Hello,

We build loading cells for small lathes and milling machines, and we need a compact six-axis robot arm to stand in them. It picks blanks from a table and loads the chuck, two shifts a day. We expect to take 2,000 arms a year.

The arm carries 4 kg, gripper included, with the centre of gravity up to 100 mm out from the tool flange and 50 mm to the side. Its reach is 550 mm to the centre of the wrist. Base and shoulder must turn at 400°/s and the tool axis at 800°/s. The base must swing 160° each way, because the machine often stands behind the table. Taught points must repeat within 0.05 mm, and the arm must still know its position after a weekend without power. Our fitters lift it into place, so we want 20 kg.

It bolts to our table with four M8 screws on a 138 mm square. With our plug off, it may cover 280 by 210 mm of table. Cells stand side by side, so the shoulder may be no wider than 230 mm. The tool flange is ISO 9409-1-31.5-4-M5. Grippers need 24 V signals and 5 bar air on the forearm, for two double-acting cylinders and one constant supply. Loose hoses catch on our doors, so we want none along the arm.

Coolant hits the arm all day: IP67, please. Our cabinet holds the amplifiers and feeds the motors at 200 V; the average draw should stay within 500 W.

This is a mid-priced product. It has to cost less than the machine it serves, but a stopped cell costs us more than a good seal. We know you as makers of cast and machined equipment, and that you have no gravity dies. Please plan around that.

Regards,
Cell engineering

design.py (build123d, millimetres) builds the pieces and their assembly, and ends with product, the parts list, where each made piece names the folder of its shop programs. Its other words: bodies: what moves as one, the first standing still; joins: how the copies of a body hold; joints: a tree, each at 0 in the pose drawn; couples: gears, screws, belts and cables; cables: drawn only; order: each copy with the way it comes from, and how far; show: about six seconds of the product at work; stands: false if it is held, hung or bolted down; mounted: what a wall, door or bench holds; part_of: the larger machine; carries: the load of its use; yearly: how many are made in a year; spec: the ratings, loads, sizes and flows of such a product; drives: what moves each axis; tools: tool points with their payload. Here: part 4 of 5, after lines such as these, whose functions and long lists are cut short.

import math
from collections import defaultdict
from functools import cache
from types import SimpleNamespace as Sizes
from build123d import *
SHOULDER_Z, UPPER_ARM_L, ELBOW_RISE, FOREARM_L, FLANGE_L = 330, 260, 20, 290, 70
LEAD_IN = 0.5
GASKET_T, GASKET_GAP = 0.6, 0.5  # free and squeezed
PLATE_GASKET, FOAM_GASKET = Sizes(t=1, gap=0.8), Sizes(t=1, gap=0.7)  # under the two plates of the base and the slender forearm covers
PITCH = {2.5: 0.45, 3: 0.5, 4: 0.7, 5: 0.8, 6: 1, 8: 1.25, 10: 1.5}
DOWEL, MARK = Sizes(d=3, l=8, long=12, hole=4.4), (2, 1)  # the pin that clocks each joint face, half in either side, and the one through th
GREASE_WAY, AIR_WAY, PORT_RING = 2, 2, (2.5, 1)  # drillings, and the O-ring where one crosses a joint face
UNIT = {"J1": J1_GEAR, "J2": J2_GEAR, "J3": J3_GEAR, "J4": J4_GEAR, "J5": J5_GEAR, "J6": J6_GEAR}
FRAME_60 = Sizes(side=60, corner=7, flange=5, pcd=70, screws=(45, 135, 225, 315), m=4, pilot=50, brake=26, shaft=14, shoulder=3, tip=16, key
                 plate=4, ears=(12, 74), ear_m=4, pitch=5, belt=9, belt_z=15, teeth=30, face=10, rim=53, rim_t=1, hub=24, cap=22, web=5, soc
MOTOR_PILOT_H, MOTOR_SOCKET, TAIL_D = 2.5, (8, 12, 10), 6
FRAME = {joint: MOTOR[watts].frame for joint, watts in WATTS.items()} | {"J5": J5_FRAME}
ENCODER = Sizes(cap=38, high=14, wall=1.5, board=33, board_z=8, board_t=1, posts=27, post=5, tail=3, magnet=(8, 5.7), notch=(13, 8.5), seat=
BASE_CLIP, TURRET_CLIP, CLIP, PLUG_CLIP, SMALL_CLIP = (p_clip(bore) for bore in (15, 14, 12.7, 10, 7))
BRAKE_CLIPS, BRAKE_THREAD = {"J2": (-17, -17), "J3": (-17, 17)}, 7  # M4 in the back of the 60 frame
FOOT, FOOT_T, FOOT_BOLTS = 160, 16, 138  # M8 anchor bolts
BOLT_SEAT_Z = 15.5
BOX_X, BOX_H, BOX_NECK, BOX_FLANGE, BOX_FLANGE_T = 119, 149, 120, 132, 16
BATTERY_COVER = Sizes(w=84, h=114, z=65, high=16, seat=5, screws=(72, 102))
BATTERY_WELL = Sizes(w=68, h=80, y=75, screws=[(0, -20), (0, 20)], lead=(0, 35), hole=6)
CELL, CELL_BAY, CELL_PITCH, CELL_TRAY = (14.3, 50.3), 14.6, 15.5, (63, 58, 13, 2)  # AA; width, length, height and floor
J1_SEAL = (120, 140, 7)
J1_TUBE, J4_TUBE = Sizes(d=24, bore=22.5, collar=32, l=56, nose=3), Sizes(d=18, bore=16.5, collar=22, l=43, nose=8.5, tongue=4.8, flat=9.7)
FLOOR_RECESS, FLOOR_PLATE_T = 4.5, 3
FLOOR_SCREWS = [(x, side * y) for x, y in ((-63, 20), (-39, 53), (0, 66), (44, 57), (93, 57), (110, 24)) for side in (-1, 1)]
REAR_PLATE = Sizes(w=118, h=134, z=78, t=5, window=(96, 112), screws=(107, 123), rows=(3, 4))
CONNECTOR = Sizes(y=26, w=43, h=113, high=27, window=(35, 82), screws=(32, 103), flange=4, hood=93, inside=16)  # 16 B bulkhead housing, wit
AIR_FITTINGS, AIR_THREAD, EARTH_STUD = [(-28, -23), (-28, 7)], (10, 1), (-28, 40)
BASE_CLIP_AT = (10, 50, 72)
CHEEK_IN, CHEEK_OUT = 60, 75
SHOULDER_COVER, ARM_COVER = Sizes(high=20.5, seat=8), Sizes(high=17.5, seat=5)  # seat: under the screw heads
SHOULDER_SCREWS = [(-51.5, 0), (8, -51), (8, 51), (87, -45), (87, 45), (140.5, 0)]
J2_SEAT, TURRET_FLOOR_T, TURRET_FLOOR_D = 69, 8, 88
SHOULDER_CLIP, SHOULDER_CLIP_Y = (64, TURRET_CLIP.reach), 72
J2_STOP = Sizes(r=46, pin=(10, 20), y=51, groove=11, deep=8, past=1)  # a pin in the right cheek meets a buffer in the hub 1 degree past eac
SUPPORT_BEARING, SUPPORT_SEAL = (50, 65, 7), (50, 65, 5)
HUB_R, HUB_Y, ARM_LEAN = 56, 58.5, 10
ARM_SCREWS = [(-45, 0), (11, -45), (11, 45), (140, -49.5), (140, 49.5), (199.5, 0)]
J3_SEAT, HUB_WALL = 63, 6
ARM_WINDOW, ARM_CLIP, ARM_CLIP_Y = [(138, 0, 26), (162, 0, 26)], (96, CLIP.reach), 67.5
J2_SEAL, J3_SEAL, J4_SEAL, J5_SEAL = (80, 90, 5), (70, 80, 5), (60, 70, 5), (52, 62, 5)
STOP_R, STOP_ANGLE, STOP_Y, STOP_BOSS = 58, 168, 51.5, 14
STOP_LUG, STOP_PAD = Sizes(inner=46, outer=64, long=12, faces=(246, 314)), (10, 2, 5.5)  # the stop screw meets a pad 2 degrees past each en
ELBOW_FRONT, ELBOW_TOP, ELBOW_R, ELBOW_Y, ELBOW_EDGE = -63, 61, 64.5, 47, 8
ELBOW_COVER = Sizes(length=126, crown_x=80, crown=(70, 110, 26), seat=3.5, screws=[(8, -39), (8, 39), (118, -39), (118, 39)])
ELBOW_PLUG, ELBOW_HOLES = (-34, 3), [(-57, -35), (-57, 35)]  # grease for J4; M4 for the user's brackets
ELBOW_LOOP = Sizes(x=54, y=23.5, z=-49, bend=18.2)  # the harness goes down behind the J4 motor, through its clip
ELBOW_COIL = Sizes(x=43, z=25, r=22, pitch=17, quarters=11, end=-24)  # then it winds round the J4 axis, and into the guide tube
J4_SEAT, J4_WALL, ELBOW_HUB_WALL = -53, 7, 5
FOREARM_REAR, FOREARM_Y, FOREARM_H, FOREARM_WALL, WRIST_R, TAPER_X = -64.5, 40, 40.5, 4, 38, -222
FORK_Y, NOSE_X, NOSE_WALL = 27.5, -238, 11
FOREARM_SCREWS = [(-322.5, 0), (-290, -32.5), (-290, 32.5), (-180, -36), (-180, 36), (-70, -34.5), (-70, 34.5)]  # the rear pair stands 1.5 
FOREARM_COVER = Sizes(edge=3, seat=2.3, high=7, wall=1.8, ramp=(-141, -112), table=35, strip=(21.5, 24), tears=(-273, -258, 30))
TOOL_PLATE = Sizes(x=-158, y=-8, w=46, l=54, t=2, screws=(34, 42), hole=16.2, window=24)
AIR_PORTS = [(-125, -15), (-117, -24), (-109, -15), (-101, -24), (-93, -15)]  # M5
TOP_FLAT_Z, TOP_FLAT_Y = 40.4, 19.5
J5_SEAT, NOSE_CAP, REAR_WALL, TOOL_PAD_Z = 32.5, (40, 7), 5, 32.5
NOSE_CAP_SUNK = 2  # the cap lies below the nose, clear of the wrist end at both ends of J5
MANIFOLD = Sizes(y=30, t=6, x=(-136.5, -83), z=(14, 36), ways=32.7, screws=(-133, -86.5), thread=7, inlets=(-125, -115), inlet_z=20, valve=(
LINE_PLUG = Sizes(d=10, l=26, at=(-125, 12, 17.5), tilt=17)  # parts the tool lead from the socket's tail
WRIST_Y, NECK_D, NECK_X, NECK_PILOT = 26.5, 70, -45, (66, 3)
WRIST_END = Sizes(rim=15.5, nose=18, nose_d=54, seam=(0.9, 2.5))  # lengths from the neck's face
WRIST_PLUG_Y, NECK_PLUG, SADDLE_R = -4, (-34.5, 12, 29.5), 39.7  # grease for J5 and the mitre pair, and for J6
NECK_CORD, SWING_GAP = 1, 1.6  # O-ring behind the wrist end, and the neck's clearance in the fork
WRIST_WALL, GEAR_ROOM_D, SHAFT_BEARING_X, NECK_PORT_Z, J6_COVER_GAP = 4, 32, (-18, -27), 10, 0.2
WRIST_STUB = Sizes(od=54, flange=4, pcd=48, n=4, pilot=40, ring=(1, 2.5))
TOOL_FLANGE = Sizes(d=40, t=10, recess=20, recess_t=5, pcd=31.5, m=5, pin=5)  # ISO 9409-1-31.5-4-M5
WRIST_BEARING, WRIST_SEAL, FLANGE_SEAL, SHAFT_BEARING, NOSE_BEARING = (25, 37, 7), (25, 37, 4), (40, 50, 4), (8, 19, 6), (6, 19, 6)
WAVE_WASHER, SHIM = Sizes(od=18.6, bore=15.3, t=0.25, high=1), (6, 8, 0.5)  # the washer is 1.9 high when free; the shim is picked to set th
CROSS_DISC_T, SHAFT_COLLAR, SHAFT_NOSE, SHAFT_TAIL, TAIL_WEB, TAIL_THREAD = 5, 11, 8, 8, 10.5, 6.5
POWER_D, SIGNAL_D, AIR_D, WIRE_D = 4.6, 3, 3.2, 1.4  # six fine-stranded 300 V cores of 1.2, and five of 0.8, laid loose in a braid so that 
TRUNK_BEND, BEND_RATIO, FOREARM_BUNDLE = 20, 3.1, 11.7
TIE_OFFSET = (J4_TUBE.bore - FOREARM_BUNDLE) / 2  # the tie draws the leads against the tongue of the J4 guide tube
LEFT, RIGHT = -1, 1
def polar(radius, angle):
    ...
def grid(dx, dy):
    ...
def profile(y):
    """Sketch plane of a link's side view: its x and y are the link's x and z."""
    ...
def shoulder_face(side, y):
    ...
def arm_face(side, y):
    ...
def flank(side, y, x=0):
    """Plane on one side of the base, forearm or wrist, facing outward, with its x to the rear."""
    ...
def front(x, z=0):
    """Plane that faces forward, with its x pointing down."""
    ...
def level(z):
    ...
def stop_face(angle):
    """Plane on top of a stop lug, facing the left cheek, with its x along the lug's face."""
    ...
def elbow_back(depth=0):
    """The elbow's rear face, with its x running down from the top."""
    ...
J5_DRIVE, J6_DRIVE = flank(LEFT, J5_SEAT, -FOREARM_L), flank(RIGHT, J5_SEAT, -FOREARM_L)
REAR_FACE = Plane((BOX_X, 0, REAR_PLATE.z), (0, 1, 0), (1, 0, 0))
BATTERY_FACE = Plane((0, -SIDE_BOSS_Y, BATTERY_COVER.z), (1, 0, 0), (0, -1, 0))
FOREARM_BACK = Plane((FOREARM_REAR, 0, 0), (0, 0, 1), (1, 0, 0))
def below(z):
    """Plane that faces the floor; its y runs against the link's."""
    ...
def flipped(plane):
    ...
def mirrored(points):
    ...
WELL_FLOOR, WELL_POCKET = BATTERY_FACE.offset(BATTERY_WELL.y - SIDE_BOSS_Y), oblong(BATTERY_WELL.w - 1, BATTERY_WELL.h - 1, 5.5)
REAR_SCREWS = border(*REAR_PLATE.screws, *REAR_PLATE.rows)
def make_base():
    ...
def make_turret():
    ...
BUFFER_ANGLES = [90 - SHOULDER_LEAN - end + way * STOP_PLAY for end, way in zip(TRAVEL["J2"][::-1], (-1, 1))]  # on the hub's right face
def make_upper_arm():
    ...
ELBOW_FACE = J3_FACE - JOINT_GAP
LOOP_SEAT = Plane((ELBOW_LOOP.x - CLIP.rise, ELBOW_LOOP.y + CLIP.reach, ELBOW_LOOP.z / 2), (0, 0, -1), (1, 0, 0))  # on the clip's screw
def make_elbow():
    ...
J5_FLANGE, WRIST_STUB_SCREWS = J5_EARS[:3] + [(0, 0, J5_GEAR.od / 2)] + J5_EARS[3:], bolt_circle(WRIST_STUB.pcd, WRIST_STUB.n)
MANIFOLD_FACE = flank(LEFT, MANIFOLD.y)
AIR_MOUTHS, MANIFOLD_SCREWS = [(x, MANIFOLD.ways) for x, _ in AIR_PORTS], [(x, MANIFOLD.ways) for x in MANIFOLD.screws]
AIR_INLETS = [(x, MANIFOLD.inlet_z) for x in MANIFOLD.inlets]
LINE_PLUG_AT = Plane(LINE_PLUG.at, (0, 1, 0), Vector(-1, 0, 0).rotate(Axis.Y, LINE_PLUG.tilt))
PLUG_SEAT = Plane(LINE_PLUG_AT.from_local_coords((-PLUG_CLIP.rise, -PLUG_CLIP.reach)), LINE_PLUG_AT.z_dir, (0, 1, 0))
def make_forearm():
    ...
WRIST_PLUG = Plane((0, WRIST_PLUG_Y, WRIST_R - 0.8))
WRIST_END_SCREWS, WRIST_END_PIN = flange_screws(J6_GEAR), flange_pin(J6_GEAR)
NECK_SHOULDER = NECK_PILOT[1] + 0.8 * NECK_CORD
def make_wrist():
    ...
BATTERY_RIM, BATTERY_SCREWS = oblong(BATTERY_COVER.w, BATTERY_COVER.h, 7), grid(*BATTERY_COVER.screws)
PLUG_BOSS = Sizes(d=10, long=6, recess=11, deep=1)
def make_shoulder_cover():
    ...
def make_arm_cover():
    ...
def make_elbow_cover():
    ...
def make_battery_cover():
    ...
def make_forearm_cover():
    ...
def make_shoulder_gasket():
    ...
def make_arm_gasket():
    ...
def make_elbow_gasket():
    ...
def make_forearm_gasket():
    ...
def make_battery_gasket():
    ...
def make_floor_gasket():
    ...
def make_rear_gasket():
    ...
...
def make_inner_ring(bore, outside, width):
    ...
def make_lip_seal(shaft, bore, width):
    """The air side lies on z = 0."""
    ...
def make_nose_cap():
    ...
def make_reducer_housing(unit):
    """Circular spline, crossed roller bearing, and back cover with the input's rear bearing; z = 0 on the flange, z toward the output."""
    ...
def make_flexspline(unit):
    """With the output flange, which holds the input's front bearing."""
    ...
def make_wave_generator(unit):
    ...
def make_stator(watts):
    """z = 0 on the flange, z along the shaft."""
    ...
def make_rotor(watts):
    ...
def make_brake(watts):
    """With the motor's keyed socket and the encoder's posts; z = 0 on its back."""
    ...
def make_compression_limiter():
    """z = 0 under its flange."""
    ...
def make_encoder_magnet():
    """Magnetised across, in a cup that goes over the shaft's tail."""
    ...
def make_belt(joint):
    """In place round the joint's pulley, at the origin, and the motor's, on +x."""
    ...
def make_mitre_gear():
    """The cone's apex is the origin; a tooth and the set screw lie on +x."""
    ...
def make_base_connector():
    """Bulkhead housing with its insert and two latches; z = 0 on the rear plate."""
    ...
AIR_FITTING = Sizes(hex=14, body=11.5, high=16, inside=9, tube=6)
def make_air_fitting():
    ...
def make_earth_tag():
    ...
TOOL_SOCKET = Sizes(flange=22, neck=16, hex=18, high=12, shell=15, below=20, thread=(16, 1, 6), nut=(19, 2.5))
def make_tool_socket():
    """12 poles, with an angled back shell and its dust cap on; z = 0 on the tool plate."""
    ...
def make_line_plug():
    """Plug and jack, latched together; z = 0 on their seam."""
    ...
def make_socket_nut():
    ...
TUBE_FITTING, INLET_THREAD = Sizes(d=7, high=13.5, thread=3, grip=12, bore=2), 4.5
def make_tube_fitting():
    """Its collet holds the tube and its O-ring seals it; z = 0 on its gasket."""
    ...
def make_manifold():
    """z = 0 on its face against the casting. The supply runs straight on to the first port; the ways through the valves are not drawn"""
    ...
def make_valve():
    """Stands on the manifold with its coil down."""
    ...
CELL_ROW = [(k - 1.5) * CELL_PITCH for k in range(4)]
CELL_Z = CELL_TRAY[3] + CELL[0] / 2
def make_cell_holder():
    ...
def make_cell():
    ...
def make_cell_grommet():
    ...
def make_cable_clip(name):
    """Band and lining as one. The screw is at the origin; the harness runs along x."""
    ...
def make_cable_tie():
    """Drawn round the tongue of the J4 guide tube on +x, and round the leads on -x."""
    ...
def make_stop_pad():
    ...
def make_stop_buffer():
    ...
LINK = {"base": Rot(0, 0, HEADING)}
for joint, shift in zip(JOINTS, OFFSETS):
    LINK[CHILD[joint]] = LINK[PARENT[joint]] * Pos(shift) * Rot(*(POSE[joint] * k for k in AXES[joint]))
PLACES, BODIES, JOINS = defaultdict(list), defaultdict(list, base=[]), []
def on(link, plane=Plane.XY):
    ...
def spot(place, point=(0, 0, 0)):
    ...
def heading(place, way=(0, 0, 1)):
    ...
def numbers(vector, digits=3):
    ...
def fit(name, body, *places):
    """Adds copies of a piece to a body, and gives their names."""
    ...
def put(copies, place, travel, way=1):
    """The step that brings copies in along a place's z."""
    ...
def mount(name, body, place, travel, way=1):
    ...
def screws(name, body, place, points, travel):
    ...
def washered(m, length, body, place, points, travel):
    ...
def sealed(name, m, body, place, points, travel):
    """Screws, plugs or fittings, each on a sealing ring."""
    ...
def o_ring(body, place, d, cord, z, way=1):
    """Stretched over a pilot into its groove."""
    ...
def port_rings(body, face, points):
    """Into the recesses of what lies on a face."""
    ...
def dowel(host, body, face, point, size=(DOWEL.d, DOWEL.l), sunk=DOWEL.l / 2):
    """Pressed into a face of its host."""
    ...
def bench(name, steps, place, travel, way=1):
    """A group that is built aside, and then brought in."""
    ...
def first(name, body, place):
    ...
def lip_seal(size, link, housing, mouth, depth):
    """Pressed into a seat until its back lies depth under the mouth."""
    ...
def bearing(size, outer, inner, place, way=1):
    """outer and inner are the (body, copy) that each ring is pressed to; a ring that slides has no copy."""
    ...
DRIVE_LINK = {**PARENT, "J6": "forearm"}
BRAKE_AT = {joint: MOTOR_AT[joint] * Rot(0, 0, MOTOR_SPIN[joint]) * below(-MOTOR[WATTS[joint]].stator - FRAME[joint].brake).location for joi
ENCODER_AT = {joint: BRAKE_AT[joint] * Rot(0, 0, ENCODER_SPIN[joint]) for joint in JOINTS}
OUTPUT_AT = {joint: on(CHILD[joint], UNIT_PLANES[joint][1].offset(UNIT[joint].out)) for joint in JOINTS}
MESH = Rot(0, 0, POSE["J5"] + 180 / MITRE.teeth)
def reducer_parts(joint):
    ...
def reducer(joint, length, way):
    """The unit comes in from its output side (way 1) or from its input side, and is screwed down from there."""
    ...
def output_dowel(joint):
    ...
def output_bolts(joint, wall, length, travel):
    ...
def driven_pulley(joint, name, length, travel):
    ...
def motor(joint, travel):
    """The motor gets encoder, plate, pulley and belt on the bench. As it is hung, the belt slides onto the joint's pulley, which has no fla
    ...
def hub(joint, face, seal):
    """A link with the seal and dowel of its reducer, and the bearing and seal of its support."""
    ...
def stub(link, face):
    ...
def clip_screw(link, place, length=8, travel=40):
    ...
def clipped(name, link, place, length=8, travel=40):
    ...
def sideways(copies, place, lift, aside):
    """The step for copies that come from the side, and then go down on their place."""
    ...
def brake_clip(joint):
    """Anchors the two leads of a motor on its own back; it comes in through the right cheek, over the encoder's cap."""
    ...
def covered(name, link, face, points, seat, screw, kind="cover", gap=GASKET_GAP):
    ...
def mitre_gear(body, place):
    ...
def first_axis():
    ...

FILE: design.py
def second_axis():
    pads = fit("Stop pad", "upper arm", *[on("upper arm", stop_face(angle)) * Pos(STOP_R, way * STOP_PAD[1] / 2, STOP_PAD[2] / 2) for angle, way in zip(STOP_LUG.faces, (-1, 1))])
    groove_floor = on("upper arm", flank(RIGHT, HUB_Y - J2_STOP.deep))
    buffers = screws("Stop buffer", "upper arm", groove_floor, [polar(J2_STOP.r, angle) for angle in BUFFER_ANGLES], 20)
    JOINS.extend([pad, "Upper arm-1", "glue"] for pad in pads + buffers["put"])
    arm = hub("J2", HUB_Y, J2_SEAL) + [put(pads, groove_floor, 20), buffers]
    return [*bench("upper arm", arm, LINK["upper arm"], 150), *reducer("J2", 12, -1), output_bolts("J2", HUB_WALL, 12, 140), *stub("turret", shoulder_face(RIGHT, J2_SEAT)),
            dowel("Turret", "turret", on("turret", shoulder_face(RIGHT, J2_STOP.y)), (J2_STOP.r, 0), J2_STOP.pin, 0),
            *driven_pulley("J2", "J2 pulley", 10, 30), *motor("J2", 130)]


def third_axis():
    elbow = hub("J3", ELBOW_FACE, J3_SEAL) + sealed("Button screw M5x6", 5, "elbow", on("elbow", level(ELBOW_TOP)), [ELBOW_PLUG], 20)
    return [*bench("elbow", elbow, LINK["upper arm"], 150), *reducer("J3", 12, -1), output_bolts("J3", ELBOW_HUB_WALL, 12, 140), *stub("upper arm", arm_face(RIGHT, J3_SEAT)),
            *driven_pulley("J3", "J3 pulley", 10, 30), *motor("J3", 120), mount("Screw M6x8", "elbow", on("elbow", profile(-STOP_Y)) * Pos(polar(STOP_R, STOP_ANGLE)), 50)]


def fourth_axis():
    output = OUTPUT_AT["J4"]
    forearm = [first("Forearm", "forearm", LINK["forearm"]), output_dowel("J4"), lip_seal(J4_SEAL, "forearm", "Forearm-1", on("forearm", FOREARM_BACK), J4_SEAL[2] + LEAD_IN)]
    JOINS.append(["Nose cap-1", "Forearm-1", "press"])
    return [*reducer("J4", 12, 1), *driven_pulley("J4", "J4 pulley", 6, 130), *motor("J4", 130), mount("J4 guide tube", "forearm", output, 60),
            *bench("forearm", forearm, output, 60), output_bolts("J4", REAR_WALL, 10, 280), mount("Nose cap", "forearm", on("forearm", front(NOSE_X + NOSE_CAP_SUNK)), 110)]


def fifth_axis():
    """The wrist's support bearing and seal go in through the forearm's right cheek, after the screws behind them."""
    *wrist, support, seal = hub("J5", WRIST_Y, J5_SEAL)
    wrist += sealed("Button screw M5x6", 5, "wrist", LINK["wrist"], [tuple(WRIST_PLUG.origin), NECK_PLUG], 20)
    return [*bench("wrist", wrist, on("forearm", front(0)), 110), *reducer("J5", 8, -1), output_bolts("J5", WRIST_WALL, 8, 80), support, seal,
            *driven_pulley("J5", "Wrist pulley", 6, 30), *motor("J5", 100)]


def sixth_axis():
    """Each small bearing is pressed on by its inner ring. Its outer ring slides, and a wave washer takes up the shaft's end play."""
    across_j5, along_j6, neck = on("forearm", flank(RIGHT, 0, -FOREARM_L)), on("wrist", front(0)) * MESH, on("wrist", front(NECK_X))
    seats = ("forearm", None), ("cross shaft", "Cross shaft-1")
    cross = [first("Cross shaft", "cross shaft", across_j5), bearing(SHAFT_BEARING, *seats, across_j5 * Pos(0, 0, CROSS_BEARINGS[1]), -1),
             mount("Wave washer", "forearm", across_j5 * Pos(0, 0, STUB_LAND[1]), 30, -1), mount("Wrist stub", "forearm", across_j5, 40, -1),
             bearing(NOSE_BEARING, *seats, across_j5 * Pos(0, 0, CROSS_BEARINGS[0]), -1), *mitre_gear("cross shaft", across_j5), o_ring("forearm", across_j5, WRIST_STUB.pilot, *WRIST_STUB_RING, -1)]
    seats = ("wrist", None), ("J6 input", "Bevel shaft-1")
    bevel = [first("Bevel shaft", "J6 input", along_j6), *[bearing(SHAFT_BEARING, *seats, along_j6 * Pos(0, 0, -x), way) for x, way in zip(SHAFT_BEARING_X, (-1, 1))],
             mount("Wave washer", "wrist", along_j6 * Pos(0, 0, -SHAFT_BEARING_X[0] - WAVE_WASHER.high), 20, -1), *mitre_gear("J6 input", along_j6)]
    end = [first("Wrist end", "wrist", neck), lip_seal(FLANGE_SEAL, "wrist", "Wrist end-1", neck * Pos(0, 0, WRIST_END.nose), FLANGE_SEAL[2])]
    flange = [first("Tool flange", "flange", OUTPUT_AT["J6"]), output_dowel("J6")]
    # Wrist end, J6 reducer and tool flange are bedded on anaerobic flange sealant, so that their screws bear on bare steel
    return [*bench("cross shaft", cross, across_j5, 60), screws("Screw M3x8", "forearm", on("forearm", J6_DRIVE.offset(WRIST_STUB.flange)), WRIST_STUB_SCREWS, 30),
            *bench("bevel shaft", bevel, along_j6, 70), mount(f"O-ring {NECK_PILOT[0]}x{NECK_CORD}", "wrist", neck * Pos(0, 0, -(NECK_PILOT[1] + NECK_SHOULDER) / 2), 20),
            dowel("Wrist", "wrist", neck, WRIST_END_PIN, (DOWEL.d, DOWEL.long)), put(reducer_parts("J6"), neck, 40),
            *bench("wrist end", end, neck, 40), screws("Screw M3x20", "wrist", neck * Pos(0, 0, WRIST_END.rim), WRIST_END_SCREWS, 40), mount("Screw M3x8", "J6 input", along_j6 * Pos(0, 0, TAIL_Z + TAIL_WEB), 40),
            *bench("tool flange", flange, OUTPUT_AT["J6"], 30), output_bolts("J6", TOOL_FLANGE.t - FLANGE_BORES[1], 12, 30),
            *driven_pulley("J6", "Wrist pulley", 6, 30), *motor("J6", 100)]


REAR_OUTSIDE = on("base", REAR_FACE.offset(PLATE_GASKET.gap + REAR_PLATE.t))
REAR_INSIDE = on("base", flipped(REAR_FACE.offset(PLATE_GASKET.gap)))
TOOL_FACE = Plane((TOOL_PLATE.x, TOOL_PLATE.y, TOP_FLAT_Z))
TOOL_SOCKET_AT = on("forearm", TOOL_FACE.offset(GASKET_GAP + TOOL_PLATE.t))
CELL_WELL, MANIFOLD_AT = on("base", WELL_FLOOR), on("forearm", MANIFOLD_FACE)

def services():
    """Valves, connectors, cells and the clips of the harness.

    The harness is made up and tested on the bench, and is threaded in from the base: its plugs, the tool lead's among them, pass the guide tubes one by one, and its modules clip into the base connector.
    The tool socket comes with its own tail, whose jack passes the hole in the tool plate. The air tubes push into their fittings last.
    """
    valves = [{"put": fit("Valve manifold", "forearm", MANIFOLD_AT) + fit("Valve", "forearm", *[MANIFOLD_AT * Pos(x, MANIFOLD.valve_z) for x in MANIFOLD.valves])},
              screws("Tube fitting", "forearm", MANIFOLD_AT * below(0).location, mirrored(AIR_INLETS), 20), port_rings("forearm", MANIFOLD_AT, AIR_MOUTHS)]
    plate, earth = on("base", REAR_FACE.offset(PLATE_GASKET.gap)), REAR_INSIDE * Pos(*mirrored([EARTH_STUD]))
    rear = [first("Rear plate", "base", plate), mount("Base connector", "base", REAR_OUTSIDE * Pos(CONNECTOR.y, 0), 40),
            screws("Button screw M4x8", "base", REAR_OUTSIDE * Pos(0, 0, CONNECTOR.flange), CONNECTOR_SCREWS, 50), *sealed("Air fitting", AIR_THREAD[0], "base", REAR_OUTSIDE, AIR_FITTINGS, 40),
            mount("Earth tag", "base", earth, 30), *washered(4, 6, "base", earth * Pos(0, 0, WASHER[4][2]), [(0, 0)], 30)]
    underside = on("forearm", TOOL_FACE.offset(GASKET_GAP))
    tool = [first("Tool plate", "forearm", underside), mount("Tool socket", "forearm", TOOL_SOCKET_AT, 40), mount("Socket nut", "forearm", underside * below(0).location, 30)]
    plug_seat = on("forearm", PLUG_SEAT)
    line = [first("Plug clip", "forearm", plug_seat), mount("Line plug", "forearm", on("forearm", LINE_PLUG_AT), 25)]
    round_motor_plate = [numbers(heading(LINK["forearm"], way)) for way in ((0, 3, 0), (8, 0, 0), (0, 50, 0))]
    cells = fit("Cell", "base", *[CELL_WELL * Pos(x, 0, CELL_Z) * Rot(90 * (-1) ** k, 0, 0) * Pos(0, 0, -CELL[1] / 2) for k, x in enumerate(CELL_ROW)])
    JOINS.extend([[cell, "Cell holder-1", "snap"] for cell in cells] + [["Cell grommet-1", "Base-1", "press"], ["Cable tie-1", "J4 guide tube-1", "tie"], ["Line plug-1", "Plug clip-1", "clamp"]])
    return [*bench("valves", valves, MANIFOLD_AT, 30), screws("Screw M3x12", "forearm", MANIFOLD_AT * Pos(0, 0, MANIFOLD.t), MANIFOLD_SCREWS, 30),
            *sealed("Button screw M5x6", 5, "forearm", on("forearm", level(TOP_FLAT_Z)), AIR_PORTS, 30),  # blanking plugs, until a gripper's fittings take their place
            mount("Tool gasket", "forearm", on("forearm", TOOL_FACE), 40), *bench("tool plate", tool, underside, 50), screws("Button screw M3x8", "forearm", TOOL_SOCKET_AT, grid(*TOOL_PLATE.screws), 40),
            {"put": fit("Cable tie", "forearm", OUTPUT_AT["J4"] * Pos(0, 0, TONGUE_Z + J4_TUBE.tongue / 2)), "in_place": "tied"},
            *clipped("Base cable clip", "base", on("base", below(BASE_CLIP_AT[2])) * Pos(*mirrored([BASE_CLIP_AT[:2]])) * Rot(0, 0, 180), travel=100),
            *clipped("Turret cable clip", "turret", on("turret", shoulder_face(RIGHT, SHOULDER_CLIP_Y)) * Pos(SHOULDER_CLIP), 6), *brake_clip("J2"),
            *clipped("Cable clip", "upper arm", on("upper arm", arm_face(RIGHT, ARM_CLIP_Y)) * Pos(ARM_CLIP)), *brake_clip("J3"), *clipped("Cable clip", "elbow", on("elbow", LOOP_SEAT)),
            {"group": "line plug", "steps": line}, {"put": ["@line plug"], "path": round_motor_plate}, clip_screw("forearm", plug_seat, travel=50),
            mount("Rear gasket", "base", on("base", REAR_FACE), 30), *bench("rear plate", rear, plate, 50), screws("Screw M4x12", "base", REAR_OUTSIDE, REAR_SCREWS, 60),
            screws("Cell grommet", "base", CELL_WELL, [BATTERY_WELL.lead], 30), mount("Cell holder", "base", CELL_WELL, 40), screws("Sunk screw M3x6", "base", CELL_WELL * Pos(0, 0, CELL_TRAY[3]), BATTERY_WELL.screws, 40), put(cells, CELL_WELL, 40)]


def covers():
    steps = [*covered("Floor", "base", below(FLOOR_RECESS), FLOOR_SCREWS, FLOOR_PLATE_T, "Sunk screw M4x10", "plate", PLATE_GASKET.gap),
             *covered("Battery", "base", BATTERY_FACE, BATTERY_SCREWS, BATTERY_COVER.seat, "Screw M4x12"),
             *covered("Elbow", "elbow", elbow_back(), ELBOW_COVER.screws, ELBOW_COVER.seat, "Screw M4x10")]
    for side in (LEFT, RIGHT):
        plug_seat = on("turret", shoulder_face(side, CHEEK_OUT + GASKET_GAP + SHOULDER_COVER.high - PLUG_BOSS.deep))
        steps += [*covered("Shoulder", "turret", shoulder_face(side, CHEEK_OUT), SHOULDER_SCREWS, SHOULDER_COVER.seat, "Screw M4x16"),
                  *sealed("Screw M5x6", 5, "turret", plug_seat, [(0, 0)], 20),  # the port for the leak test
                  *covered("Arm", "upper arm", arm_face(side, CHEEK_OUT), ARM_SCREWS, ARM_COVER.seat, "Screw M4x12"),
                  *covered("Forearm", "forearm", flank(side, FOREARM_Y), FOREARM_SCREWS, FOREARM_COVER.seat, "Cover screw", gap=FOAM_GASKET.gap)]
    return steps


def anchors():
    seat = on("base", level(BOLT_SEAT_Z))
    return [sideways(fit(name, "base", seat * Pos(x, y, z)), seat, 40, (0, math.copysign(100, y), 0))
            for x, y in grid(FOOT_BOLTS, FOOT_BOLTS) for name, z in (("Washer M8", 0), ("Anchor bolt", WASHER[8][2]))]


# Every screw goes in with thread locker, which also seals the threads that run through a wall
ORDER = [*first_axis(), *second_axis(), *third_axis(), *fourth_axis(), *fifth_axis(), *sixth_axis(), *services(), *covers(), *anchors()]


# ======== The harness: one trunk from the base connector to the forearm, from which the leads branch off


def corner(link, *point):
    return link, spot(LINK[link], point)


def on_cheek(link, face, along, aside=0):
    return link, spot(on(link, face), (along, aside, 0))


INSERT_X = BOX_X + PLATE_GASKET.gap + REAR_PLATE.t - CONNECTOR.inside
TRUNK_Y, TRUNK_Z, HUB_RUN_Y, ARM_RUN_Y = BASE_CLIP_AT[1] - BASE_CLIP.reach, BASE_CLIP_AT[2] - BASE_CLIP.rise, -16, 33
SHOULDER_RUN, ARM_RUN = shoulder_face(RIGHT, SHOULDER_CLIP_Y + TURRET_CLIP.rise), arm_face(RIGHT, ARM_CLIP_Y + CLIP.rise)
COIL = [Vector(ELBOW_COIL.x - k * ELBOW_COIL.pitch / 4, 0, ELBOW_COIL.z) + Vector(0, -ELBOW_COIL.r, ELBOW_COIL.r).rotate(Axis.X, -90 * k) for k in range(ELBOW_COIL.quarters)]
BASE_LOOP = [(-48, TRUNK_Y, TRUNK_Z), (-48, -44, TRUNK_Z), (19, -44, 60), (19, 20, 58), (-44, 20, 38), (-44, -22, 24), (0, -22, 24), (0, 0, 62)]
HUB_LOOP, J3_LEAD_LOOP = [(5, HUB_RUN_Y, 50), (45, ARM_RUN_Y, 35)], [(-8, -44), (40, -25)]  # the trunk goes over the J2 axis, the leads of J3 under it
CHEEK_LOOP, CHEEK_LOOP_Y = [(52, 30), (-30, 30), (-30, -30), (54, -33), (46, 15), (0, 0)], 79  # along and across the upper arm's right cheek, over the stub's screws
# A loop lies free in the base for J1, in the upper arm's hub for J2, and round the stub in its right cheek for J3; the coil in the elbow winds and unwinds with J4
# The harness is clamped with each axis in the middle of its travel, and no lead twists by more than 360 degrees a metre
TO_J2 = [corner("base", INSERT_X, TRUNK_Y, TRUNK_Z), *[corner("base", *point) for point in BASE_LOOP], corner("turret", 0, 0, 187.5)]
TO_J3 = [*TO_J2, corner("turret", 0, 36, 193), on_cheek("turret", SHOULDER_RUN, 88), on_cheek("turret", SHOULDER_RUN, 0), corner("upper arm", 0, HUB_RUN_Y, 0)]
TO_J4 = [*TO_J3, *[corner("upper arm", *point) for point in HUB_LOOP], on_cheek("upper arm", arm_face(RIGHT, ARM_RUN_Y), 185), on_cheek("upper arm", ARM_RUN, 130),
         on_cheek("upper arm", ARM_RUN, 78), *[on_cheek("upper arm", arm_face(RIGHT, CHEEK_LOOP_Y), *point) for point in CHEEK_LOOP],
         corner("elbow", 0, 27, 0), corner("elbow", ELBOW_LOOP.x, ELBOW_LOOP.y, 0), corner("elbow", ELBOW_LOOP.x, ELBOW_LOOP.y, ELBOW_LOOP.z)]
TRUNK = [*TO_J4, corner("elbow", ELBOW_LOOP.x, -ELBOW_COIL.r, ELBOW_LOOP.z), *[corner("elbow", *point) for point in COIL],
         corner("elbow", ELBOW_COIL.end, 0, ELBOW_RISE - TIE_OFFSET), corner("forearm", -96, 0, -TIE_OFFSET)]
LAST = len(TRUNK) - 1
BRANCH = {"J2": len(TO_J2) - 1, "J3": len(TO_J3) - 1, "J4": len(TO_J4) - 1, "J5": LAST, "J6": LAST}  # the trunk's corner at which a motor's leads leave
TOOL_LEAD, AIR_TUBES, MOTOR_LEADS = 0, (1, 2), {"J6": 3, "J5": 5, "J4": 7, "J3": 9, "J2": 11}  # their numbers in the bundle; a motor's encoder lead follows its power lead
BUNDLES = {  # the leads lie close-packed up to each branch, about 15.8, 14.6, 13.2 and 11.7 across
    "J2": [(5, -2.2), (-0.4, 1.9), (0.7, 6.4), (-2.9, -4.9), (-2.5, -1.1), (1.7, -5.4), (0.4, -1.6), (-3, 4.9), (2.4, 0.7), (3.9, 4.2), (6.4, 1.3), (-5.6, 1.1), (-5.9, -2.7)],
    "J3": [(4.8, -1.8), (-0.6, 2.4), (-1, 5.6), (-3, -3.9), (-5.7, -1.2), (1.5, -4.9), (-0.5, -1.1), (-4.5, 2.4), (1.9, 0.7), (2.7, 4.4), (5.6, 1.9)],
    "J4": [(4.4, 0.7), (0.7, 2.1), (-0.4, 5.1), (-2.8, -3.5), (-5.2, -0.6), (2.7, -3.5), (0, -0.9), (-3.5, 2.8), (2.9, 4.4)],
    "J5": [(3.5, 0.9), (1.3, 4.1), (-1.9, 3.8), (-3, -2), (-4.1, 1.6), (1.5, -3.3), (-0.3, 0.7)],
}


def strand(lead, last):
    """One lead's (link, corner, bend radius) along the trunk, beside the others."""
    axes = [heading(LINK["base"], way) for way in ((0, 1, 0), (0, 0, 1))]

    def shift_at(k):
        u, v = next(slots for joint, slots in BUNDLES.items() if k <= BRANCH[joint])[lead]
        return axes[0] * u + axes[1] * v

    run = [(TRUNK[0][0], TRUNK[0][1] + shift_at(0))]
    for k, ((_, before), (link, here), (_, after)) in enumerate(zip(TRUNK, TRUNK[1:last], TRUNK[2:]), 1):
        a, b, shift, bend = (here - before).normalized(), (after - here).normalized(), shift_at(k), ELBOW_LOOP.bend if link == "elbow" else TRUNK_BEND
        run.append((link, here + shift - a * (shift.dot(b) / (1 + a.dot(b))), bend - shift.dot((b - a * a.dot(b)).normalized())))
        axes = [axis - (a + b) * (axis.dot(b) / (1 + a.dot(b))) for axis in axes]
    return run + [(TRUNK[last][0], TRUNK[last][1] + shift_at(last))]


def cable(d, finish, run):
    """Rounds the corners of a run."""
    ways = [(b[1] - a[1]).normalized() for a, b in zip(run, run[1:])]
    through = [(run[0][0], run[0][1], ways[0])]
    for (link, here, *radius), a, b in zip(run[1:], ways, ways[1:]):
        reach = (radius[0] if radius else BEND_RATIO * d) * math.tan(math.radians(a.get_angle(b)) / 2)
        through += [(link, here - a * reach, a), (link, here + b * reach, b)]
    through.append((run[-1][0], run[-1][1], ways[-1]))
    return {"d": d, "finish": finish, "through": [[link, numbers(point, 2), numbers(way)] for link, point, way in through]}


def to_socket(joint, way, reach):
    """The last two corners of a motor lead, which leaves the socket that way."""
    (x, z), link = FRAME[joint].socket, DRIVE_LINK[joint]
    face = Vector(x, 0, z) + Vector(*(size * k / 2 for size, k in zip(MOTOR_SOCKET, way)))
    return [(link, spot(BRAKE_AT[joint], face + Vector(way) * reach)), (link, spot(BRAKE_AT[joint], face))]


def to_encoder(joint, reach):
    return [(DRIVE_LINK[joint], spot(ENCODER_AT[joint], (0, -y, ENCODER.board_z - ENCODER.socket[1]))) for y in (reach, ENCODER.socket[0])]


def through_clip(joint, beside, *along):
    """Corners of a lead in line with the clip on a motor's back."""
    y = BRAKE_CLIPS[joint][1]
    return [(DRIVE_LINK[joint], spot(BRAKE_AT[joint], (x, y + math.copysign(SMALL_CLIP.reach + beside, y), SMALL_CLIP.rise))) for x in along]


def harness():
    power = {joint: through_clip(joint, SIGNAL_D / 2, -37, FRAME_60.socket[0]) + to_socket(joint, (0, math.copysign(1, y), 0), 0)[1:] for joint, (_, y) in BRAKE_CLIPS.items()}
    signal = {joint: through_clip(joint, -POWER_D / 2, -31, 0) + to_encoder(joint, 0)[1:] for joint in BRAKE_CLIPS}
    for leads, y in ((power, HUB_RUN_Y + POWER_D), (signal, HUB_RUN_Y)):
        leads["J3"] = [corner("upper arm", x, y, z) for x, z in J3_LEAD_LOOP] + leads["J3"]
    power |= {"J4": to_socket("J4", (0, 1, 0), 17), "J5": [corner("forearm", -125, 10, -29), *to_socket("J5", (0, 1, 0), 21)], "J6": to_socket("J6", (1, 0, 0), 16)}
    signal |= {"J4": [corner("elbow", 30, 32, -47), *to_encoder("J4", 31)],
               "J5": [corner("forearm", -130, 19, -29), corner("forearm", -182, 19, -29), *to_encoder("J5", 29)], "J6": [corner("forearm", -125, -20, -30), *to_encoder("J6", 30)]}
    cables = [cable(d, finish, strand(MOTOR_LEADS[joint] + k, BRANCH[joint]) + tails[joint]) for joint in BRANCH
              for k, (d, finish, tails) in enumerate(((POWER_D, "black rubber", power), (SIGNAL_D, "grey plastic", signal)))]
    cables += [cable(POWER_D, "black rubber", [corner("base", INSERT_X, 38, 48), corner("base", 70, 38, 48), *to_socket("J1", (1, 0, 0), 15)]),
               cable(SIGNAL_D, "grey plastic", [corner("base", INSERT_X, 30, 45), corner("base", 22, 30, 45), *to_encoder("J1", 45)])]
    shell_z, shell_r = TOP_FLAT_Z + GASKET_GAP + TOOL_PLATE.t - TOOL_SOCKET.below + 4, TOOL_SOCKET.shell / 2
    from_shell = lambda r, angle, up=0: corner("forearm", *(Vector(TOOL_PLATE.x, TOOL_PLATE.y, shell_z + up) + polar(r, angle)))
    from_plug = lambda way, reach: [corner("forearm", *LINE_PLUG_AT.offset(way * (LINE_PLUG.l / 2 + out)).origin) for out in (0, reach)]
    cables += [cable(POWER_D, "grey plastic", strand(TOOL_LEAD, LAST) + from_plug(-1, 7)[::-1]), cable(POWER_D, "grey plastic", from_plug(1, 12) + [from_shell(shell_r, 67)])]
    for lead, (y, z), x in zip(AIR_TUBES, AIR_FITTINGS, MANIFOLD.inlets):
        inlet, turn_x, run = REAR_PLATE.z + z, INSERT_X - 7, strand(lead, LAST)
        head = [corner("base", INSERT_X + CONNECTOR.inside + SEALING_RING[AIR_THREAD[0]][2] - AIR_FITTING.inside, y, inlet), corner("base", turn_x, y, inlet), ("base", run[0][1] + heading(LINK["base"], (-7, 0, 0)))]
        cables.append(cable(AIR_D, "blue plastic", head + run[1:] + [corner("forearm", x, side, MANIFOLD.inlet_z) for side in (-5, TUBE_FITTING.high - TUBE_FITTING.grip - MANIFOLD.y)]))
    for x, angle in zip(MANIFOLD.valves, (-30, -10)):
        for up, finish in ((WIRE_D / 2, "red plastic"), (-WIRE_D / 2, "black plastic")):
            coil = [corner("forearm", x, MANIFOLD.valve[1] - MANIFOLD.y + out, MANIFOLD.valve_z - MANIFOLD.valve[2] + 5 + up) for out in (6, 0)]
            cables.append(cable(WIRE_D, finish, [from_shell(shell_r, angle, up), from_shell(20, angle, up), *coil]))
    for x, finish in ((-1, "red plastic"), (1, "black plastic")):
        lead_z = BATTERY_COVER.z + BATTERY_WELL.lead[1]
        cables.append(cable(WIRE_D, finish, [corner("base", x, -BATTERY_WELL.y - 7, z) for z in (BATTERY_COVER.z + CELL_TRAY[1] / 2, lead_z)]
                            + [corner("base", x, -45, lead_z), corner("base", 22 + x, -15, 92), corner("base", 22 + x, 30 - x, 92), corner("base", INSERT_X, 30 - x, 92)]))
    tag = spot(REAR_INSIDE, (EARTH_STUD[0] + 12, -EARTH_STUD[1], 1.8))
    cables.append(cable(2.4, "green plastic", [("base", tag), ("base", tag + heading(LINK["base"], (0, 8, 0))), corner("base", INSERT_X + 5, 3, 112), corner("base", INSERT_X + 5, 10, 112)]))
    return cables


if __name__ == "__main__":
    assembly = Compound(children=[
        *[place * make_base() for place in PLACES["Base"]],  # Base
        *[place * make_turret() for place in PLACES["Turret"]],  # Turret
        *[place * make_upper_arm() for place in PLACES["Upper arm"]],  # Upper arm
        *[place * make_elbow() for place in PLACES["Elbow"]],  # Elbow
        *[place * make_forearm() for place in PLACES["Forearm"]],  # Forearm
        *[place * make_wrist() for place in PLACES["Wrist"]],  # Wrist
        *[place * make_battery_cover() for place in PLACES["Battery cover"]],  # Battery cover
        *[place * make_shoulder_cover() for place in PLACES["Shoulder cover"]],  # Shoulder cover
        *[place * make_arm_cover() for place in PLACES["Arm cover"]],  # Arm cover
        *[place * make_elbow_cover() for place in PLACES["Elbow cover"]],  # Elbow cover
        *[place * make_forearm_cover() for place in PLACES["Forearm cover"]],  # Forearm cover
        *[place * make_floor_gasket() for place in PLACES["Floor gasket"]],  # Floor gasket
        *[place * make_rear_gasket() for place in PLACES["Rear gasket"]],  # Rear gasket
        *[place * make_battery_gasket() for place in PLACES["Battery gasket"]],  # Battery gasket
        *[place * make_shoulder_gasket() for place in PLACES["Shoulder gasket"]],  # Shoulder gasket
        *[place * make_arm_gasket() for place in PLACES["Arm gasket"]],  # Arm gasket
        *[place * make_elbow_gasket() for place in PLACES["Elbow gasket"]],  # Elbow gasket
        *[place * make_forearm_gasket() for place in PLACES["Forearm gasket"]],  # Forearm gasket
        *[place * make_tool_gasket() for place in PLACES["Tool gasket"]],  # Tool gasket
        *[place * make_floor_plate() for place in PLACES["Floor plate"]],  # Floor plate
        *[place * make_rear_plate() for place in PLACES["Rear plate"]],  # Rear plate
        *[place * make_tool_plate() for place in PLACES["Tool plate"]],  # Tool plate
        *[place * make_large_motor_plate() for place in PLACES["Large motor plate"]],  # Large motor plate
        *[place * make_small_motor_plate() for place in PLACES["Small motor plate"]],  # Small motor plate
        *[place * make_j1_flange() for place in PLACES["J1 flange"]],  # J1 flange
        *[place * make_j1_pulley() for place in PLACES["J1 pulley"]],  # J1 pulley
        *[place * make_j2_pulley() for place in PLACES["J2 pulley"]],  # J2 pulley
        *[place * make_j3_pulley() for place in PLACES["J3 pulley"]],  # J3 pulley
        *[place * make_j4_pulley() for place in PLACES["J4 pulley"]],  # J4 pulley
        *[place * make_wrist_pulley() for place in PLACES["Wrist pulley"]],  # Wrist pulley
        *[place * make_large_motor_pulley() for place in PLACES["Large motor pulley"]],  # Large motor pulley
        *[place * make_small_motor_pulley() for place in PLACES["Small motor pulley"]],  # Small motor pulley
        *[place * make_j5_motor_pulley() for place in PLACES["J5 motor pulley"]],  # J5 motor pulley
        *[place * make_large_pulley_cap() for place in PLACES["Large pulley cap"]],  # Large pulley cap
        *[place * make_small_pulley_cap() for place in PLACES["Small pulley cap"]],  # Small pulley cap
        *[place * make_j5_pulley_cap() for place in PLACES["J5 pulley cap"]],  # J5 pulley cap
        *[place * make_stub() for place in PLACES["Stub"]],  # Stub
        *[place * make_wrist_stub() for place in PLACES["Wrist stub"]],  # Wrist stub
        *[place * make_cross_shaft() for place in PLACES["Cross shaft"]],  # Cross shaft
        *[place * make_bevel_shaft() for place in PLACES["Bevel shaft"]],  # Bevel shaft
        *[place * make_wrist_end() for place in PLACES["Wrist end"]],  # Wrist end
        *[place * make_tool_flange() for place in PLACES["Tool flange"]],  # Tool flange
        *[place * make_j1_guide_tube() for place in PLACES["J1 guide tube"]],  # J1 guide tube
        *[place * make_j4_guide_tube() for place in PLACES["J4 guide tube"]],  # J4 guide tube
        *[place * make_encoder_cap() for place in PLACES["Encoder cap"]],  # Encoder cap
        *[place * make_encoder_board() for place in PLACES["Encoder board"]],  # Encoder board
        *[place * make_air_fitting() for place in PLACES["Air fitting"]],  # Air fitting
        *[place * make_anchor_bolt() for place in PLACES["Anchor bolt"]],  # Anchor bolt
        *[place * make_base_connector() for place in PLACES["Base connector"]],  # Base connector
        *[place * make_brake(100) for place in PLACES["Brake 100 W"]],  # Brake 100 W
        *[place * make_brake(200) for place in PLACES["Brake 200 W"]],  # Brake 200 W
        *[place * make_brake(400) for place in PLACES["Brake 400 W"]],  # Brake 400 W
        *[place * make_cable_clip("Base cable clip") for place in PLACES["Base cable clip"]],  # Base cable clip
        *[place * make_cable_clip("Turret cable clip") for place in PLACES["Turret cable clip"]],  # Turret cable clip
        *[place * make_cable_clip("Cable clip") for place in PLACES["Cable clip"]],  # Cable clip
        *[place * make_cable_clip("Plug clip") for place in PLACES["Plug clip"]],  # Plug clip
        *[place * make_cable_clip("Small cable clip") for place in PLACES["Small cable clip"]],  # Small cable clip
        *[place * make_cable_tie() for place in PLACES["Cable tie"]],  # Cable tie
        *[place * make_cell() for place in PLACES["Cell"]],  # Cell
        *[place * make_cell_grommet() for place in PLACES["Cell grommet"]],  # Cell grommet
        *[place * make_cell_holder() for place in PLACES["Cell holder"]],  # Cell holder
        *[place * make_compression_limiter() for place in PLACES["Compression limiter"]],  # Compression limiter
        *[place * make_cover_screw() for place in PLACES["Cover screw"]],  # Cover screw
        *[place * make_dowel(DOWEL.d, DOWEL.l) for place in PLACES["Dowel 3x8"]],  # Dowel 3x8
        *[place * make_dowel(DOWEL.d, DOWEL.long) for place in PLACES["Dowel 3x12"]],  # Dowel 3x12
        *[place * make_dowel(*J2_STOP.pin) for place in PLACES["Dowel 10x20"]],  # Dowel 10x20
        *[place * make_earth_tag() for place in PLACES["Earth tag"]],  # Earth tag
        *[place * make_encoder_magnet() for place in PLACES["Encoder magnet"]],  # Encoder magnet
        *[place * make_inner_ring(*NOSE_BEARING) for place in PLACES["Inner ring 6x19"]],  # Inner ring 6x19
        *[place * make_inner_ring(*SHAFT_BEARING) for place in PLACES["Inner ring 8x19"]],  # Inner ring 8x19
        *[place * make_inner_ring(*WRIST_BEARING) for place in PLACES["Inner ring 25x37"]],  # Inner ring 25x37
        *[place * make_inner_ring(*SUPPORT_BEARING) for place in PLACES["Inner ring 50x65"]],  # Inner ring 50x65
        *[place * make_belt("J1") for place in PLACES["J1 belt"]],  # J1 belt
        *[place * make_flexspline(UNIT["J1"]) for place in PLACES["J1 flexspline"]],  # J1 flexspline
        *[place * make_reducer_housing(UNIT["J1"]) for place in PLACES["J1 reducer housing"]],  # J1 reducer housing
        *[place * make_wave_generator(UNIT["J1"]) for place in PLACES["J1 wave generator"]],  # J1 wave generator
        *[place * make_belt("J2") for place in PLACES["J2 belt"]],  # J2 belt
        *[place * make_flexspline(UNIT["J2"]) for place in PLACES["J2 flexspline"]],  # J2 flexspline
        *[place * make_reducer_housing(UNIT["J2"]) for place in PLACES["J2 reducer housing"]],  # J2 reducer housing
        *[place * make_wave_generator(UNIT["J2"]) for place in PLACES["J2 wave generator"]],  # J2 wave generator
        *[place * make_belt("J3") for place in PLACES["J3 belt"]],  # J3 belt
        *[place * make_flexspline(UNIT["J3"]) for place in PLACES["J3 flexspline"]],  # J3 flexspline
        *[place * make_reducer_housing(UNIT["J3"]) for place in PLACES["J3 reducer housing"]],  # J3 reducer housing
        *[place * make_wave_generator(UNIT["J3"]) for place in PLACES["J3 wave generator"]],  # J3 wave generator
        *[place * make_belt("J4") for place in PLACES["J4 belt"]],  # J4 belt
        *[place * make_flexspline(UNIT["J4"]) for place in PLACES["J4 flexspline"]],  # J4 flexspline
        *[place * make_reducer_housing(UNIT["J4"]) for place in PLACES["J4 reducer housing"]],  # J4 reducer housing
        *[place * make_wave_generator(UNIT["J4"]) for place in PLACES["J4 wave generator"]],  # J4 wave generator
        *[place * make_belt("J5") for place in PLACES["J5 belt"]],  # J5 belt
        *[place * make_flexspline(UNIT["J5"]) for place in PLACES["J5 flexspline"]],  # J5 flexspline
        *[place * make_reducer_housing(UNIT["J5"]) for place in PLACES["J5 reducer housing"]],  # J5 reducer housing
        *[place * make_wave_generator(UNIT["J5"]) for place in PLACES["J5 wave generator"]],  # J5 wave generator
        *[place * make_belt("J6") for place in PLACES["J6 belt"]],  # J6 belt
        *[place * make_flexspline(UNIT["J6"]) for place in PLACES["J6 flexspline"]],  # J6 flexspline
        *[place * make_reducer_housing(UNIT["J6"]) for place in PLACES["J6 reducer housing"]],  # J6 reducer housing
        *[place * make_wave_generator(UNIT["J6"]) for place in PLACES["J6 wave generator"]],  # J6 wave generator
        *[place * make_line_plug() for place in PLACES["Line plug"]],  # Line plug
        *[place * make_mitre_gear() for place in PLACES["Mitre gear"]],  # Mitre gear
        *[place * make_nose_cap() for place in PLACES["Nose cap"]],  # Nose cap
        *[place * make_o_ring(*PORT_RING) for place in PLACES["O-ring 2.5x1"]],  # O-ring 2.5x1
        *[place * make_o_ring(38.5, 1) for place in PLACES["O-ring 38.5x1"]],  # O-ring 38.5x1
        *[place * make_o_ring(50.5, 1) for place in PLACES["O-ring 50.5x1"]],  # O-ring 50.5x1
        *[place * make_o_ring(51, 2) for place in PLACES["O-ring 51x2"]],  # O-ring 51x2
        *[place * make_o_ring(57, 2) for place in PLACES["O-ring 57x2"]],  # O-ring 57x2
        *[place * make_o_ring(66, 1) for place in PLACES["O-ring 66x1"]],  # O-ring 66x1
        *[place * make_o_ring(67, 2) for place in PLACES["O-ring 67x2"]],  # O-ring 67x2
        *[place * make_o_ring(77, 2) for place in PLACES["O-ring 77x2"]],  # O-ring 77x2
        *[place * make_o_ring(117, 2) for place in PLACES["O-ring 117x2"]],  # O-ring 117x2
        *[place * make_outer_ring(*NOSE_BEARING) for place in PLACES["Outer ring 6x19"]],  # Outer ring 6x19
        *[place * make_outer_ring(*SHAFT_BEARING) for place in PLACES["Outer ring 8x19"]],  # Outer ring 8x19
        *[place * make_outer_ring(*WRIST_BEARING) for place in PLACES["Outer ring 25x37"]],  # Outer ring 25x37
        *[place * make_outer_ring(*SUPPORT_BEARING) for place in PLACES["Outer ring 50x65"]],  # Outer ring 50x65
        *[place * make_rotor(100) for place in PLACES["Rotor 100 W"]],  # Rotor 100 W
        *[place * make_rotor(200) for place in PLACES["Rotor 200 W"]],  # Rotor 200 W
        *[place * make_rotor(400) for place in PLACES["Rotor 400 W"]],  # Rotor 400 W
        *[place * make_lip_seal(*WRIST_SEAL) for place in PLACES["Seal 25x37"]],  # Seal 25x37
        *[place * make_lip_seal(*FLANGE_SEAL) for place in PLACES["Seal 40x50"]],  # Seal 40x50

        *[place * make_lip_seal(*SUPPORT_SEAL) for place in PLACES["Seal 50x65"]],  # Seal 50x65
        *[place * make_lip_seal(*J5_SEAL) for place in PLACES["Seal 52x62"]],  # Seal 52x62
        *[place * make_lip_seal(*J4_SEAL) for place in PLACES["Seal 60x70"]],  # Seal 60x70
        *[place * make_lip_seal(*J3_SEAL) for place in PLACES["Seal 70x80"]],  # Seal 70x80
        *[place * make_lip_seal(*J2_SEAL) for place in PLACES["Seal 80x90"]],  # Seal 80x90
        *[place * make_lip_seal(*J1_SEAL) for place in PLACES["Seal 120x140"]],  # Seal 120x140
        *[place * make_ring(*SEALING_RING[5]) for place in PLACES["Sealing ring M5"]],  # Sealing ring M5
        *[place * make_ring(*SEALING_RING[10]) for place in PLACES["Sealing ring M10"]],  # Sealing ring M10
        *[place * make_ring(*SHIM) for place in PLACES["Shim"]],  # Shim
        *[place * make_socket_nut() for place in PLACES["Socket nut"]],  # Socket nut
        *[place * make_stator(100) for place in PLACES["Stator 100 W"]],  # Stator 100 W
        *[place * make_stator(200) for place in PLACES["Stator 200 W"]],  # Stator 200 W
        *[place * make_stator(400) for place in PLACES["Stator 400 W"]],  # Stator 400 W
        *[place * make_stop_buffer() for place in PLACES["Stop buffer"]],  # Stop buffer
        *[place * make_stop_pad() for place in PLACES["Stop pad"]],  # Stop pad
        *[place * make_tool_socket() for place in PLACES["Tool socket"]],  # Tool socket
        *[place * make_tube_fitting() for place in PLACES["Tube fitting"]],  # Tube fitting
        *[place * make_valve() for place in PLACES["Valve"]],  # Valve
        *[place * make_manifold() for place in PLACES["Valve manifold"]],  # Valve manifold
        *[place * make_wave_washer() for place in PLACES["Wave washer"]],  # Wave washer
        *[place * make_button_screw(3, 8) for place in PLACES["Button screw M3x8"]],  # Button screw M3x8
        *[place * make_button_screw(4, 8) for place in PLACES["Button screw M4x8"]],  # Button screw M4x8
        *[place * make_button_screw(5, 6) for place in PLACES["Button screw M5x6"]],  # Button screw M5x6
        *[place * make_cap_screw(2.5, 8) for place in PLACES["Screw M2.5x8"]],  # Screw M2.5x8
        *[place * make_cap_screw(3, 6) for place in PLACES["Screw M3x6"]],  # Screw M3x6
        *[place * make_cap_screw(3, 8) for place in PLACES["Screw M3x8"]],  # Screw M3x8
        *[place * make_cap_screw(3, 10) for place in PLACES["Screw M3x10"]],  # Screw M3x10
        *[place * make_cap_screw(3, 12) for place in PLACES["Screw M3x12"]],  # Screw M3x12
        *[place * make_cap_screw(3, 20) for place in PLACES["Screw M3x20"]],  # Screw M3x20
        *[place * make_cap_screw(3, 25) for place in PLACES["Screw M3x25"]],  # Screw M3x25
        *[place * make_cap_screw(4, 6) for place in PLACES["Screw M4x6"]],  # Screw M4x6
        *[place * make_cap_screw(4, 8) for place in PLACES["Screw M4x8"]],  # Screw M4x8
        *[place * make_cap_screw(4, 10) for place in PLACES["Screw M4x10"]],  # Screw M4x10
        *[place * make_cap_screw(4, 12) for place in PLACES["Screw M4x12"]],  # Screw M4x12
        *[place * make_cap_screw(4, 16) for place in PLACES["Screw M4x16"]],  # Screw M4x16
        *[place * make_cap_screw(5, 6) for place in PLACES["Screw M5x6"]],  # Screw M5x6
        *[place * make_cap_screw(5, 14) for place in PLACES["Screw M5x14"]],  # Screw M5x14
        *[place * make_cap_screw(6, 8) for place in PLACES["Screw M6x8"]],  # Screw M6x8
        *[place * make_set_screw(3, 3) for place in PLACES["Set screw M3x3"]],  # Set screw M3x3
        *[place * make_sunk_screw(3, 6) for place in PLACES["Sunk screw M3x6"]],  # Sunk screw M3x6
        *[place * make_sunk_screw(3, 8) for place in PLACES["Sunk screw M3x8"]],  # Sunk screw M3x8
        *[place * make_sunk_screw(4, 10) for place in PLACES["Sunk screw M4x10"]],  # Sunk screw M4x10
        *[place * make_sunk_screw(5, 12) for place in PLACES["Sunk screw M5x12"]],  # Sunk screw M5x12
        *[place * make_ring(*WASHER[3]) for place in PLACES["Washer M3"]],  # Washer M3
        *[place * make_ring(*WASHER[4]) for place in PLACES["Washer M4"]],  # Washer M4
        *[place * make_ring(*WASHER[8]) for place in PLACES["Washer M8"]],  # Washer M8
    ])


# ======== The product

YELLOW, BLACK = "#f5cd2a paint", "black paint"
MADE = {
    ("aluminium A356", BLACK): ["Base"],
    ("aluminium A356", YELLOW): ["Turret", "Upper arm", "Elbow", "Forearm", "Wrist"],
    ("aluminium A380", BLACK): ["Battery cover"],
    ("aluminium A380", YELLOW): ["Shoulder cover", "Arm cover", "Elbow cover", "Forearm cover"],
    ("rubber NBR", "black rubber"): [f"{name} gasket" for name in ("Floor", "Rear", "Battery", "Shoulder", "Arm", "Elbow", "Tool")],
    ("foam", "black rubber"): ["Forearm gasket"],  # closed-cell nitrile
    ("aluminium 5052-H32", BLACK): ["Floor plate", "Rear plate"],
    ("aluminium 5052-H32", YELLOW): ["Tool plate"],
    ("aluminium 5052-H32", "aluminium"): ["Large motor plate", "Small motor plate"],
    ("aluminium 6061-T6", "aluminium"): ["J1 flange", "J1 pulley", "J2 pulley", "J3 pulley", "J4 pulley", "Wrist pulley",
                                         *[f"{size} {kind}" for kind in ("motor pulley", "pulley cap") for size in ("Large", "Small", "J5")]],
    ("steel C45", "steel"): ["Stub", "Wrist stub", "Cross shaft", "Bevel shaft"],
    ("steel C45", "blackened steel"): ["Wrist end", "Tool flange"],
    ("acetal (POM)", "white plastic"): ["J1 guide tube", "J4 guide tube"],
    ("PBT-GF30", "#c0281e plastic"): ["Encoder cap"],
    ("FR4", "green plastic"): ["Encoder board"],
}
# N m steady and peak, and degrees a second: the lesser of the gear set's limits and of the motor's torque through belt and gear, at 70 % (60 % in the wrist)
RATED = {"J1": (44, 73, 460), "J2": (68, 127, 460), "J3": (33, 73, 520), "J4": (13, 23, 560), "J5": (13, 30, 560), "J6": (6.8, 9, 900)}
GEAR_LIMITS = {"J1": (44, 73, 127), "J2": (72, 127, 242), "J3": (44, 73, 127), "J4": (18, 23, 48), "J5": (14, 30, 58), "J6": (6.8, 9, 17)}  # N m average, peak and momentary
HIGH_TORQUE = ("J1", "J2", "J3", "J5")
UNIT_GRAMS = {"J1": (760, 185, 130), "J2": (800, 290, 190), "J3": (500, 190, 115), "J4": (350, 125, 85), "J5": (185, 75, 55), "J6": (190, 70, 40)}
MOTOR_GRAMS = {400: (780, 260, 340), 200: (560, 180, 340), 100: (290, 80, 160)}
MOTOR_AMPS, BRAKE_TORQUE = {400: 2.6, 200: 1.5, 100: 0.9}, {400: 1.3, 200: 0.64, 100: 0.32}  # by watts; through its gearing, each brake stays under the momentary limit


def tapped(m, points, top, low):
    return [{"male": False, "d": m, "pitch": PITCH[m], "from": [*numbers(point), top], "to": [*numbers(point), low]} for point in points]


def threaded(m, pitch, length):
    return [{"male": True, "d": m, "pitch": pitch, "from": [0, 0, 0], "to": [0, 0, -length]}]


def bought(name, material, finish, grams, **more):
    return {"bought": name, "material": material, "finish": finish, "grams": grams, **more}
